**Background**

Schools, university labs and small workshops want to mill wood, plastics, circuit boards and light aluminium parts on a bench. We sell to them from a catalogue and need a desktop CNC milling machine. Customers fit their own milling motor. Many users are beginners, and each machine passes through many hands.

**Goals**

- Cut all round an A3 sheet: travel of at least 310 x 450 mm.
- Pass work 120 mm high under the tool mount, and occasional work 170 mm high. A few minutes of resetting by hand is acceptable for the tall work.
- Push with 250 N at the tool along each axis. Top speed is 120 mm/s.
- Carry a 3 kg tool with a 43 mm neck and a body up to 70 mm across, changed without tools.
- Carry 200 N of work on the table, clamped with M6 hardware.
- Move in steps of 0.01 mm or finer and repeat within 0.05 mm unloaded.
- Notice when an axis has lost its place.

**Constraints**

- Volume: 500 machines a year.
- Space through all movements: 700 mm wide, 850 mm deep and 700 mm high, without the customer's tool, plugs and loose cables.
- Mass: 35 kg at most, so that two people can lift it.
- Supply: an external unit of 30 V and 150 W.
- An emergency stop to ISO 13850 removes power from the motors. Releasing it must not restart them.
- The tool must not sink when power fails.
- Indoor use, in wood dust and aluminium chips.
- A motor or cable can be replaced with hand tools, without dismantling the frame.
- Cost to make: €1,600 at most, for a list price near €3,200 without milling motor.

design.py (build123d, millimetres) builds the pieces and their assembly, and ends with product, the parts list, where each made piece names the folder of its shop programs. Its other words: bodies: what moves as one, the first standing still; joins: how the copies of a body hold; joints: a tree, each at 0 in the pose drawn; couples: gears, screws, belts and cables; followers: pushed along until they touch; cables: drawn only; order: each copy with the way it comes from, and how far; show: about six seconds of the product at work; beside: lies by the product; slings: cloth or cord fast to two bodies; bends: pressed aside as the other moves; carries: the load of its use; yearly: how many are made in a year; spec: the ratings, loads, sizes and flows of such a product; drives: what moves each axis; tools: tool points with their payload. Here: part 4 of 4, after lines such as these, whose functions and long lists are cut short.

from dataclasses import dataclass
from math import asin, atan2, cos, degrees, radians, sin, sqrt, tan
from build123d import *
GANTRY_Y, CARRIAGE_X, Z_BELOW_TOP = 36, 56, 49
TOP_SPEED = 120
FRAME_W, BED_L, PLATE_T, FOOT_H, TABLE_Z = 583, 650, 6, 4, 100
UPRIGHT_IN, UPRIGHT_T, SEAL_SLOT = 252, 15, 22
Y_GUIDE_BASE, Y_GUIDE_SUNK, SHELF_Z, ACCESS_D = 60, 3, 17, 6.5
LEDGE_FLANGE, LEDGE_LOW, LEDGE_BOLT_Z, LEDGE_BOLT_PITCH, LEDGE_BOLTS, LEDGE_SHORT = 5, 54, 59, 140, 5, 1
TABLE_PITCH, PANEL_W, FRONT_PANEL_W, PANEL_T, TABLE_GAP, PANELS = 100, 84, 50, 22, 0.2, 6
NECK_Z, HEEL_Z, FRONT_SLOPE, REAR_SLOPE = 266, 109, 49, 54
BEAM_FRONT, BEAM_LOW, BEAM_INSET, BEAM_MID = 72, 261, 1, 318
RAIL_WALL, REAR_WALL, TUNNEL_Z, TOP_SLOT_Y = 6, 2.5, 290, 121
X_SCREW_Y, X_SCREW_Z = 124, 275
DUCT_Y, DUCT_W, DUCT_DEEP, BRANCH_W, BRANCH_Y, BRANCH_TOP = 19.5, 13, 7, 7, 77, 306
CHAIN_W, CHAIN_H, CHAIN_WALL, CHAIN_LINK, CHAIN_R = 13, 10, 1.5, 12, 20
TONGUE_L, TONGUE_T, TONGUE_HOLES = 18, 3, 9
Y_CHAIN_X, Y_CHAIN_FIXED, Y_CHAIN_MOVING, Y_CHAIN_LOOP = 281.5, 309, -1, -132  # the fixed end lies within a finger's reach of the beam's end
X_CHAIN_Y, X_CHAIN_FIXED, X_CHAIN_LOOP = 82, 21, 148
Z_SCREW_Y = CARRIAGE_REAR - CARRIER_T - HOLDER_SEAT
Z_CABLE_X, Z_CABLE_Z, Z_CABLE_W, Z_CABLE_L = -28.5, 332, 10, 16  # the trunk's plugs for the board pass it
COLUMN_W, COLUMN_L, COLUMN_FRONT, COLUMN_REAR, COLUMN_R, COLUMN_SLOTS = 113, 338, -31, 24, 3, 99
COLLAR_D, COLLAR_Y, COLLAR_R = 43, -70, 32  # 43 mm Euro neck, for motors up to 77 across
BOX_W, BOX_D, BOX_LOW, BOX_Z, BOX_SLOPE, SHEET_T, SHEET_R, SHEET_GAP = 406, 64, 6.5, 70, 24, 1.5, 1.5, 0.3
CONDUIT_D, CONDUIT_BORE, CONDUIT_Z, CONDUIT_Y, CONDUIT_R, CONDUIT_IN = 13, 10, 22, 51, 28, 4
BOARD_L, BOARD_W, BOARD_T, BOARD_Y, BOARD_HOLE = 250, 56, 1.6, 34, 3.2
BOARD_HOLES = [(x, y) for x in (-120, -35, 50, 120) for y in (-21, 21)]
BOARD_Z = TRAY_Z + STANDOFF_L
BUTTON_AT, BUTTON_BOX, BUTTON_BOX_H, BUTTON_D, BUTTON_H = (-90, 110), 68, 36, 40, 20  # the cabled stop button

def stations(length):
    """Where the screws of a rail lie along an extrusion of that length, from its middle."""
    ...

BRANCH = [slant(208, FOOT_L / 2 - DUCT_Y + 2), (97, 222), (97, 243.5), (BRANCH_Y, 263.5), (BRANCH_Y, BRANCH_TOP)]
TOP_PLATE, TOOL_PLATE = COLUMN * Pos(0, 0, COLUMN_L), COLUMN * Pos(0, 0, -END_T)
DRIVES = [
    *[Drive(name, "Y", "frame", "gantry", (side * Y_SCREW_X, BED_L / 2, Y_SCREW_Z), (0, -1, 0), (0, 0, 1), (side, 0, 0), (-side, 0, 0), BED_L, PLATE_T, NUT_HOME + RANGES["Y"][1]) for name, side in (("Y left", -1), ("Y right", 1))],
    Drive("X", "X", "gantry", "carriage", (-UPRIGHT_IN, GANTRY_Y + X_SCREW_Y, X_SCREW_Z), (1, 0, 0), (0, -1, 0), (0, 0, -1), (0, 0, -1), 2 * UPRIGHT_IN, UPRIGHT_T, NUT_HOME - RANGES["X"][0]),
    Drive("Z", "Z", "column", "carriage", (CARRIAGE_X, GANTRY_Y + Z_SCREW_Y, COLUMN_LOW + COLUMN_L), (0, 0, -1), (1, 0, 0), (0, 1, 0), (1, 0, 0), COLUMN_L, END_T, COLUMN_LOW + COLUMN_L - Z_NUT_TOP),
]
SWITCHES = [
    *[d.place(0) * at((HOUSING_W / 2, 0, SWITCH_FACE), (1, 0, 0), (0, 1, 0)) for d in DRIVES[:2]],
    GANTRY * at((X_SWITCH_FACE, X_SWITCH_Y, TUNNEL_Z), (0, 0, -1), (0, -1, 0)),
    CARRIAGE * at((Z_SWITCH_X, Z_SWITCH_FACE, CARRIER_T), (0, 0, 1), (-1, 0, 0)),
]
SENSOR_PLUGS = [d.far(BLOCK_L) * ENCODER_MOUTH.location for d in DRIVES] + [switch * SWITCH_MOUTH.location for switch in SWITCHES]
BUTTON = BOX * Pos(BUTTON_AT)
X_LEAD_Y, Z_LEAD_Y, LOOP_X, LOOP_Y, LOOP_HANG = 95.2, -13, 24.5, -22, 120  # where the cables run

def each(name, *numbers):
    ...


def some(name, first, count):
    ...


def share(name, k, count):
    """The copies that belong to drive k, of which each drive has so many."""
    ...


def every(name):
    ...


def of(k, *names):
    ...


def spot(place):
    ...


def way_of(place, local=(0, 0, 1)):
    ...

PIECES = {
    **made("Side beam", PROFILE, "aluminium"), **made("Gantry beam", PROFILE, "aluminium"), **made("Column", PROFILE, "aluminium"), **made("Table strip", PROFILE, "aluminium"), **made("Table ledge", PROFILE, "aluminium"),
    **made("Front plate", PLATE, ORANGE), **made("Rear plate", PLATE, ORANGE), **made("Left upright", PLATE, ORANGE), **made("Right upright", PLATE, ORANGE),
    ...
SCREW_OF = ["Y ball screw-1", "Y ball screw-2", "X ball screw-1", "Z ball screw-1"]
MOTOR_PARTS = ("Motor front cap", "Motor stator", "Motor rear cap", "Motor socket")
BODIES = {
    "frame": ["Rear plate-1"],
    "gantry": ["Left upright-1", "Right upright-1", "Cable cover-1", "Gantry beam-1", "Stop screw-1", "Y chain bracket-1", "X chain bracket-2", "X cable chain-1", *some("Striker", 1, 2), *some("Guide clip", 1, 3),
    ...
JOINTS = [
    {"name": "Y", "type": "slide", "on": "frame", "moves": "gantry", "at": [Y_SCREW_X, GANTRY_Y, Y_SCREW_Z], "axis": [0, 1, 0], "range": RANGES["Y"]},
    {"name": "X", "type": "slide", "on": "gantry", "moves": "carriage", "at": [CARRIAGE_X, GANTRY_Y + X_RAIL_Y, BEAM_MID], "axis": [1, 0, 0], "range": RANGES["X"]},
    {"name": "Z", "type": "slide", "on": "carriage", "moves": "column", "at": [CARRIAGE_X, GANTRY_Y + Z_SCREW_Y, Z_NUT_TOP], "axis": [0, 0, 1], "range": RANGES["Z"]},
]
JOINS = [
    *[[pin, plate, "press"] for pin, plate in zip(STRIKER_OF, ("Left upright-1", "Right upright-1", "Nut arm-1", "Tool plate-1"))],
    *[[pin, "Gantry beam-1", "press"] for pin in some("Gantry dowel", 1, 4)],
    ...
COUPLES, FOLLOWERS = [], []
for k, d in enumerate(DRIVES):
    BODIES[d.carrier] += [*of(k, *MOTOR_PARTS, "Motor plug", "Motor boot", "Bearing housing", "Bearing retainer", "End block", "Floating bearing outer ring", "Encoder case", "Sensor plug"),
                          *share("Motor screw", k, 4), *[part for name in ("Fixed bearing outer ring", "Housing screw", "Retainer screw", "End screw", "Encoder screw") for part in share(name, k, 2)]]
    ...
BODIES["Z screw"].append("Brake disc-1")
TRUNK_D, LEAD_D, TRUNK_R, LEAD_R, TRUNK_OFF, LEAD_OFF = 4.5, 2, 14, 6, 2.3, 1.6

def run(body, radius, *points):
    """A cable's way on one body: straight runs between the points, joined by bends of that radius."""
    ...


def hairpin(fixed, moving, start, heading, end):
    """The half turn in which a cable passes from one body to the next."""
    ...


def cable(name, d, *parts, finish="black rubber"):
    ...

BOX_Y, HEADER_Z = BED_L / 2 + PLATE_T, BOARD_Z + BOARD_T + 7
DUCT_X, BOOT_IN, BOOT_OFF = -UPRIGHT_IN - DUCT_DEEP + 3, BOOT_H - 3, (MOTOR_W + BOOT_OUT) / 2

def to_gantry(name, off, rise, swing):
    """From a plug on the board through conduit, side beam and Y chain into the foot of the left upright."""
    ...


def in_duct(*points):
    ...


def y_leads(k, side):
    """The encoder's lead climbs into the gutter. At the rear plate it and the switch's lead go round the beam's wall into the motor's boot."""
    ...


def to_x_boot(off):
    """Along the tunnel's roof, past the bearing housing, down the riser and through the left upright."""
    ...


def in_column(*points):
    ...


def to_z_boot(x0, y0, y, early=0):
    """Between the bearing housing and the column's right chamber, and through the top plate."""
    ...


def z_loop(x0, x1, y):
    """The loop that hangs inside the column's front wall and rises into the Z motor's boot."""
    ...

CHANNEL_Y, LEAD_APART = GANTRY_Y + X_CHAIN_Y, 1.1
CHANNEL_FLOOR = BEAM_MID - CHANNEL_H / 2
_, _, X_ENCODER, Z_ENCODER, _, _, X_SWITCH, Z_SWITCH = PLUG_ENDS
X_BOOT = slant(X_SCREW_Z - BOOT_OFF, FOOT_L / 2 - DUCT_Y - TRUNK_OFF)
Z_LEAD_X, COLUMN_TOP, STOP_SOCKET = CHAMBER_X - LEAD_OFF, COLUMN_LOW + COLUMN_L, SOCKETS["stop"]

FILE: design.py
# Rails. 30 V, 5 A from the external supply's jack, through a 5 A fuse; an X-Y cut at rated thrust and top speed takes 130 W, the open Z brake 6 W.
# 5 V, 0.5 A from the converter feeds controller and encoders, and through the stop button's normally closed contact both relay coils
# and the accessory socket. 3.3 V from a regulator behind it feeds the logic and the inputs' pull-ups.
# The motor rail, 30 V, passes the stop relay's contact and then a MOSFET that brings it up in 8 ms.
# Stop. The button drops the relay, and clears a latch that shuts the MOSFET, disables the drivers and holds the spindle's run and speed
# lines low. Releasing it starts nothing: the controller must set the latch anew. It reads back the relay's back contact, the motor rail
# and the drivers' faults.
# Drives. Each motor has a DRV8452 driver on the board (2 A peak a phase, 0.8 W, cooled by the planes), a 4-pole motor plug and a 6-pole
# sensor plug. Its trunk has four cores of 0.25 mm2 for the windings, and in a screen of their own 5 V, ground, encoder A and B and the home
# switch; these branch in the motor's boot and end in keyed plugs. Each input has 1k up and a filter of 1k and 4.7 nF. The plugs for the
# board pass every window on the trunks' way; chains, conduits, grommet and clips open along their length.
# No fan. Column and 3 kg put 0.048 N m on the Z screw; the motor's detent, 0.02, and the drag of preloaded nut and bearings, 0.035, only
# just hold it, so the Z motor has a power-off brake of 0.5 N m. Its 24 V coil is fed from the motor rail through 30 ohm and a MOSFET, which
# conducts only while the drivers are enabled, powered and free of faults. Otherwise the second relay shorts the Z windings as well.
# Two more cores of 0.08 mm2 in the Z trunk feed the brake. They have a 2-pole plug on the board, and two more poles in the motor's plug.
# The Z home switch's lead is tied to the trunk's loop. The earth lead bonds the frame to the supply's ground; its lug's seat is masked.
CABLES = [
    *y_leads(0, -1), *y_leads(1, 1),
    cable("X trunk", TRUNK_D, to_gantry("X", -TRUNK_OFF, 58, 0),
          run("gantry", TRUNK_R, *in_duct((DUCT_Y + TRUNK_OFF, HEEL_Z - 12), (DUCT_Y + TRUNK_OFF, HEEL_Z), X_BOOT), (-UPRIGHT_IN - UPRIGHT_T - BOOT_IN, GANTRY_Y + X_BOOT[0], X_BOOT[1]))),
    cable("X encoder", LEAD_D, run("gantry", LEAD_R, X_ENCODER, (X_ENCODER.X, GANTRY_Y + X_LEAD_Y - LEAD_APART, X_SCREW_Z), (200, GANTRY_Y + X_LEAD_Y - LEAD_APART, TUNNEL_Z - LEAD_OFF), *to_x_boot(-LEAD_APART))),
    cable("X home switch", LEAD_D, run("gantry", LEAD_R, X_SWITCH, X_SWITCH + (LEAD_R + 1, 0, 0), (X_SWITCH.X + LEAD_R + 1, GANTRY_Y + X_LEAD_Y + LEAD_APART, TUNNEL_Z - LEAD_OFF), *to_x_boot(LEAD_APART))),
    cable("Z trunk", TRUNK_D, to_gantry("Z", TRUNK_OFF, 52, 4),
          run("gantry", TRUNK_R, *in_duct((DUCT_Y - TRUNK_OFF, HEEL_Z - 12), (DUCT_Y - TRUNK_OFF, HEEL_Z + 2), *BRANCH[1:-1], (BRANCH_Y, BRANCH_TOP - 2)),
              (-215, GANTRY_Y + BRANCH_Y, BRANCH_TOP - 2), (-170, CHANNEL_Y, CHANNEL_FLOOR + CHAIN_H / 2), (X_CHAIN_FIXED, CHANNEL_Y, CHANNEL_FLOOR + CHAIN_H / 2)),
          hairpin("gantry", "carriage", (X_CHAIN_LOOP, CHANNEL_Y, BEAM_MID - CHAIN_R), (1, 0, 0), (X_CHAIN_LOOP, CHANNEL_Y, BEAM_MID + CHAIN_R)),
          run("carriage", TRUNK_R, *in_column(*[(x, X_CHAIN_Y - Z_SCREW_Y, BEAM_MID + CHAIN_R) for x in (TONGUE_L, -TONGUE_L / 2)], (Z_CABLE_X, X_CHAIN_Y - Z_SCREW_Y, Z_CABLE_Z),
                                              (Z_CABLE_X, LOOP_Y, Z_CABLE_Z), (Z_CABLE_X, LOOP_Y, Z_CABLE_Z - 20))),
          z_loop(Z_CABLE_X, LOOP_X + 2, -3)),
    cable("Z encoder", LEAD_D, run("column", LEAD_R, Z_ENCODER, *in_column((Z_LEAD_X - 2, 0, Z_ENCODER.Z), (Z_LEAD_X, Z_LEAD_Y, Z_ENCODER.Z + 30)), *to_z_boot(Z_LEAD_X, Z_LEAD_Y, 4, 35))),
    cable("Z home switch", LEAD_D, run("carriage", LEAD_R, Z_SWITCH, Z_SWITCH + (0, 0, LEAD_R + 1), *in_column((Z_CABLE_X + 4, LOOP_Y, Z_SWITCH.Z + LEAD_R + 1), (Z_CABLE_X + 4, LOOP_Y, Z_SWITCH.Z))),
          z_loop(Z_CABLE_X + 4, LOOP_X - 2, -8.5)),
    cable("stop button", TRUNK_D, run("frame", 2 * TRUNK_R, (STOP_SOCKET[0], BOX_Y + BOARD_Y + BOARD_W / 2, BOARD_Z + BOARD_T + STOP_SOCKET[1]), (STOP_SOCKET[0], BOX_Y + BUTTON_AT[1], BUTTON_BOX_H / 2),
                                      (BUTTON * Pos(BUTTON_BOX / 2 + BUTTON_D / 4, 0, BUTTON_BOX_H / 2)).position)),
    cable("frame earth", LEAD_D, run("frame", 2 * LEAD_R, (BOARD_HOLES[-1][0], BOX_Y + BOARD_Y + BOARD_HOLES[-1][1], BOARD_Z + BOARD_T + 2), (140, BOX_Y + BOARD_Y + BOARD_HOLES[-1][1], BOARD_Z + BOARD_T + 2), (170, BOX_Y + CONDUIT_Y, CONDUIT_Z), (BOX_W / 2, BOX_Y + CONDUIT_Y, CONDUIT_Z)),
          run("frame", CONDUIT_R, (BOX_W / 2 + 10, BOX_Y + CONDUIT_Y, CONDUIT_Z), (Y_CHAIN_X, BOX_Y + CONDUIT_Y, CONDUIT_Z), (Y_CHAIN_X, BED_L / 2, CONDUIT_Z), (Y_CHAIN_X, Y_CHAIN_FIXED + TONGUE_L / 2, SHELF_Z + TONGUE_T / 2)), finish="#6aa820 plastic"),
]


# ---------------------------------------------------------------- order of assembly
LEFT, RIGHT, FRONT, BACK, DOWN, UP = (-1, 0, 0), (1, 0, 0), (0, -1, 0), (0, 1, 0), (0, 0, -1), (0, 0, 1)


def put(parts, way=None, travel=30):
    parts = [parts] if isinstance(parts, str) else parts
    return {"put": parts, "from": list(Vector(way)), "travel": travel} if way else {"put": parts}


def group(name, *steps):
    return {"group": name, "steps": list(steps)}


def fit_plug(n):
    return put(of(n, "Sensor plug"), way_of(SENSOR_PLUGS[n]), 8)


def fit_switch(k):
    face = way_of(SWITCHES[k])
    return [put(of(k, "Home switch", "Switch plunger"), face), put(share("Switch screw", k, 2), face), fit_plug(k + len(DRIVES))]


def fit_screw(k):
    """The screw is built aside with nut, holder, encoder and both bearings, each ring pressed up to its shoulder."""
    d, motor_end = DRIVES[k], -Vector(DRIVES[k].axis)
    near, far = (put(of(n, "Fixed bearing inner ring", "Fixed bearing outer ring"), motor_end, 70) for n in (2 * k, 2 * k + 1))
    return [group(f"{d.name} screw", put([SCREW_OF[k], *of(k, "Ball nut")]), put(of(k, "Nut holder"), motor_end, d.nut + 50), put(share("Flange screw", k, 4), d.axis),
                  put(of(k, "Bearing retainer"), motor_end, 70), far, near, put(of(k, "Bearing housing"), motor_end, 70), put(share("Retainer screw", k, 2), d.axis),
                  *[put(of(k, name), motor_end, 70) for name in ("Bearing spacer", "Lock nut")],
                  put(of(k, "Encoder case", "Encoder wheel"), d.axis), put(of(k, "End block"), d.axis), put(share("Encoder screw", k, 2), motor_end),
                  put(of(k, "Floating bearing inner ring", "Floating bearing outer ring"), d.axis), fit_plug(k), *(fit_switch(k) if d.joint == "Y" else [])),
            put(f"@{d.name} screw", d.seat if d.joint == "X" else -Vector(d.seat), 80)]


def align_screw(k):
    """The nut is run up to the housing, and then to the end block, as each is tightened."""
    return [put(share("Housing screw", k, 2), -Vector(DRIVES[k].axis)), put(share("End screw", k, 2), DRIVES[k].axis)]


def fit_motor(k):
    """The plug goes in with its motor; with the motor on, it can still be pulled and pushed."""
    d, outside = DRIVES[k], -Vector(DRIVES[k].axis)
    return [group(f"{d.name} motor", put(of(k, *MOTOR_PARTS, "Motor rotor") + (["Brake case-1", "Brake disc-1"] if d.name == "Z" else [])), put(of(k, "Motor plug", "Motor boot"), d.axis, 45), put(of(k, "Coupling"), d.axis)),
            put(f"@{d.name} motor", outside, 50), put(share("Motor screw", k, 4), outside, 55)]


def fit_upright(k, name, outside, *more):
    inside = -Vector(outside)
    return [group(name, put(f"{name}-1"), put(of(k, "Striker"), inside), put(share("Guide block", k, 2), outside), put(share("Guide screw", k, 8), inside), *more),
            put(f"@{name}", outside, 40), put(share("Gantry screw", k, 6), outside, 40)]


def fit_beam(k, name, inside, *more):
    """The rail goes in through one end, onto its shoulder; its screws go in through the inner wall. The beam then runs onto the gantry's blocks."""
    dowels = share("Frame dowel", k, 4)
    front, rear = (dowels[:2], dowels[2:]) if k == 0 else (dowels[2:], dowels[:2])
    return [group(name, put(of(k, "Side beam")), put(front, FRONT), put(rear, BACK), put(of(k, "Y rail"), FRONT, BED_L + 10), put(share("Y rail screw", k, len(stations(BED_L))), inside, 80), *more),
            put(f"@{name}", FRONT, 680)]


def fit_ledge(k, name, inside):
    return [put(of(k, "Beam tape"), inside), group(name, put(of(k, "Table ledge")), put(each("Table nut", *range(k + 1, 2 * PANELS + 3, 2)), FRONT, 670)),
            put(f"@{name}", inside), put(share("Ledge screw", k, LEDGE_BOLTS), inside)]


ORDER = [
    put("Gantry beam-1"), put(some("Gantry dowel", 1, 2), LEFT), put(some("Gantry dowel", 3, 2), RIGHT),
    put(some("X rail", 1, 2), FRONT), put(every("X rail screw"), FRONT), put(some("Rail strip", 1, 2), FRONT),
    {"put": some("Lead clip", 1, 3), "path": [[0, 0, -3], [0, 10, 0], [0, 0, -45]]}, *fit_switch(2), put("Stop screw-1", DOWN, 50), put(some("Guide clip", 1, 3), LEFT, 160),
    group("carriage", put("Carriage plate-1"), put("Trunk grommet-1", BACK), put(some("Guide block", 5, 4), BACK), put(share("Guide screw", 1, 16), FRONT),
          *fit_switch(3), *fit_screw(3), put(share("Holder screw", 3, 2), BACK),
          group("X chain", put("X cable chain-1"), put(some("X chain bracket", 1, 2), LEFT, 70), put(each("Chain screw", 3, 4), UP), put(each("Chain screw", 5, 6), DOWN)),
          put("@X chain", BACK), put(each("Bracket screw", 3, 4), BACK)),
    put("@carriage", RIGHT, 270), put(each("Bracket screw", 5, 6), FRONT, 80),
    *fit_upright(0, "Left upright", LEFT, put("Cable cover-1", RIGHT)), *fit_screw(2),
    group("arm", put("Nut arm-1"), put("X striker-1", UP)), put("@arm", DOWN, 50), put(every("Arm screw") + share("Holder screw", 2, 2), DOWN),
    *fit_upright(1, "Right upright", RIGHT), *align_screw(2), *fit_motor(2),
    group("column", put("Column-1"), put(some("Z rail", 1, 2), BACK, 50), put(every("Z rail screw"), BACK, 50), put([*some("Lead clip", 4, 2), "Loop clip-1"], UP, COLUMN_L),
          put(each("Guide block", 9, 11), DOWN, 120), put(each("Guide block", 10, 12), UP, 220),
          *[step for k in range(2) for step in (group(f"bar {k + 1}", put(of(k, "Guide bar")), put(of(k, "Bar dowel"), BACK)), put(f"@bar {k + 1}", BACK, 40))], put(every("Z guide screw"), BACK, 40)),
    put("@column", FRONT, 70), put(every("Bar screw"), BACK),
    put("Top plate-1", UP), put(some("Column screw", 1, 4), UP, 40),
    group("tool plate", put("Tool plate-1"), put("Z striker-1", UP), put("Clamp lever-1", FRONT, 50)), put("@tool plate", DOWN, 40), put(some("Column screw", 5, 4), DOWN, 40),
    *align_screw(3), *fit_motor(3),
    *fit_screw(0), put(share("Holder screw", 0, 2), LEFT), *fit_screw(1), put(share("Holder screw", 1, 2), RIGHT),
    group("Y chain", put("Y cable chain-1"), put("Y chain bracket-1", RIGHT), put(each("Chain screw", 1, 2), UP)),
    put("@Y chain", LEFT, 40), put(each("Bracket screw", 1, 2), LEFT),
    *fit_beam(0, "left beam", RIGHT), put(some("Anchor screw", 1, 2), DOWN),
    *fit_beam(1, "right beam", LEFT, put("Earth lug-1", BACK), put(some("Anchor screw", 3, 2), DOWN)),
    put("Rear plate-1", BACK), put(some("Frame screw M6", 1, 4) + some("Frame screw M5", 1, 4), BACK),
    *[put(f"{side} {edge} lip-1", FRONT, 670) for side in ("Left", "Right") for edge in ("inner", "outer")],
    put("Front plate-1", FRONT), put(some("Frame screw M6", 5, 4) + some("Frame screw M5", 5, 4), FRONT),
    *align_screw(0), *align_screw(1), *fit_motor(0), *fit_motor(1),
    put(each("Foot nut", 1, 3), FRONT, 40), put(each("Foot nut", 2, 4), BACK, 80), put(some("Foot", 1, 4), DOWN),
    group("tray", put("Electronics tray-1"), put(some("Standoff", 1, len(BOARD_HOLES)), DOWN), {"put": some("Clinch nut", 1, 2), "path": [[0, -10, 0], [0, 0, 80]]}),
    put("@tray", BACK, 80), put(some("Box screw", 1, 2), BACK, 80), put("Main board-1", UP, 100), put(every("Board screw"), UP, 100),
    {"put": some("Conduit", 1, 2), "in_place": "threaded"},
    put("Electronics cover-1", BACK, 80), put(some("Box screw", 3, 4), BACK, 80),
    *fit_ledge(0, "left ledge", RIGHT), *fit_ledge(1, "right ledge", LEFT),
    *[{"put": [strip], "path": [[0, 0, 30], [0, -300, 0]]} for strip in some("Table strip", 1, PANELS)],
    *[{"put": [board], "path": [[0, 0, 30], [0, -300, 0]]} for board in ["Front panel-1", *some("Table panel", 1, PANELS)]],
    put(every("Table screw"), UP, 40),
    put(["Stop button box-1", "Stop button head-1"], BACK),
]

THRUST, PEAK_THRUST, PAYLOAD_KG = 250, 400, 3  # newtons from 0.26 N m at top speed and 0.4 N m at low speed, less 0.035 of drag, on a lead of 5 at 90 %

product = {
    "name": "PRO desktop CNC router",
    "yearly": 500,
    "pieces": PIECES,
    "bodies": BODIES,
    "joins": JOINS,
    "joints": JOINTS,
    "couples": COUPLES,
    "followers": FOLLOWERS,
    "drives": [{"joint": d.joint, "by": of(k, "Motor stator", "Motor rotor"), "rated": THRUST, "peak": PEAK_THRUST, "speed": TOP_SPEED, "brake": d.name == "Z"} for k, d in enumerate(DRIVES)],
    "tools": [{"on": "Tool plate-1", "at": spot(TOOL_PLATE * Pos(0, COLLAR_Y, 0)), "payload_kg": PAYLOAD_KG}],
    "bends": [[f"{side} {edge} lip-1", f"{side} upright-1"] for side in ("Left", "Right") for edge in ("inner", "outer")],
    "slings": [["Y cable chain-1", "frame", "gantry"], ["X cable chain-1", "gantry", "carriage"]],
    "cables": CABLES,
    "order": ORDER,
    "beside": ["Stop button box-1", "Stop button head-1"],
    "carries": [{"on": ["Table panel-3"], "newtons": 200}],
    "spec": {"size": [599.5, 726, 666 - Z_BELOW_TOP], "grams": 28300, "volts": 30, "watts": 150, "mates": [["Top plate-1", "NEMA 23"]],
             "loads": [{"on": "Tool plate-1", "newtons": THRUST, "way": way, "at": spot(TOOL_PLATE * Pos(0, COLLAR_Y, 0))} for way in ([1, 0, 0], [0, 1, 0], [0, 0, 1])]},
    "show": [
        {"move": {"Z": Z_BELOW_TOP}, "seconds": 0.5},
        {"move": {"X": -200, "Y": -240}, "seconds": 1.1},
        {"move": {"Z": -55}, "seconds": 0.7},
        {"move": {"X": 90}, "seconds": 1, "steady": True},
        {"move": {"Y": 160}, "seconds": 1.2, "steady": True},
        {"move": {"X": -200}, "seconds": 1, "steady": True},
        {"move": {"Y": -240}, "seconds": 1.2, "steady": True},
        {"move": {"Z": 0}, "seconds": 0.5},
        {"move": {"X": 0, "Y": 0}, "seconds": 1},
    ],
}
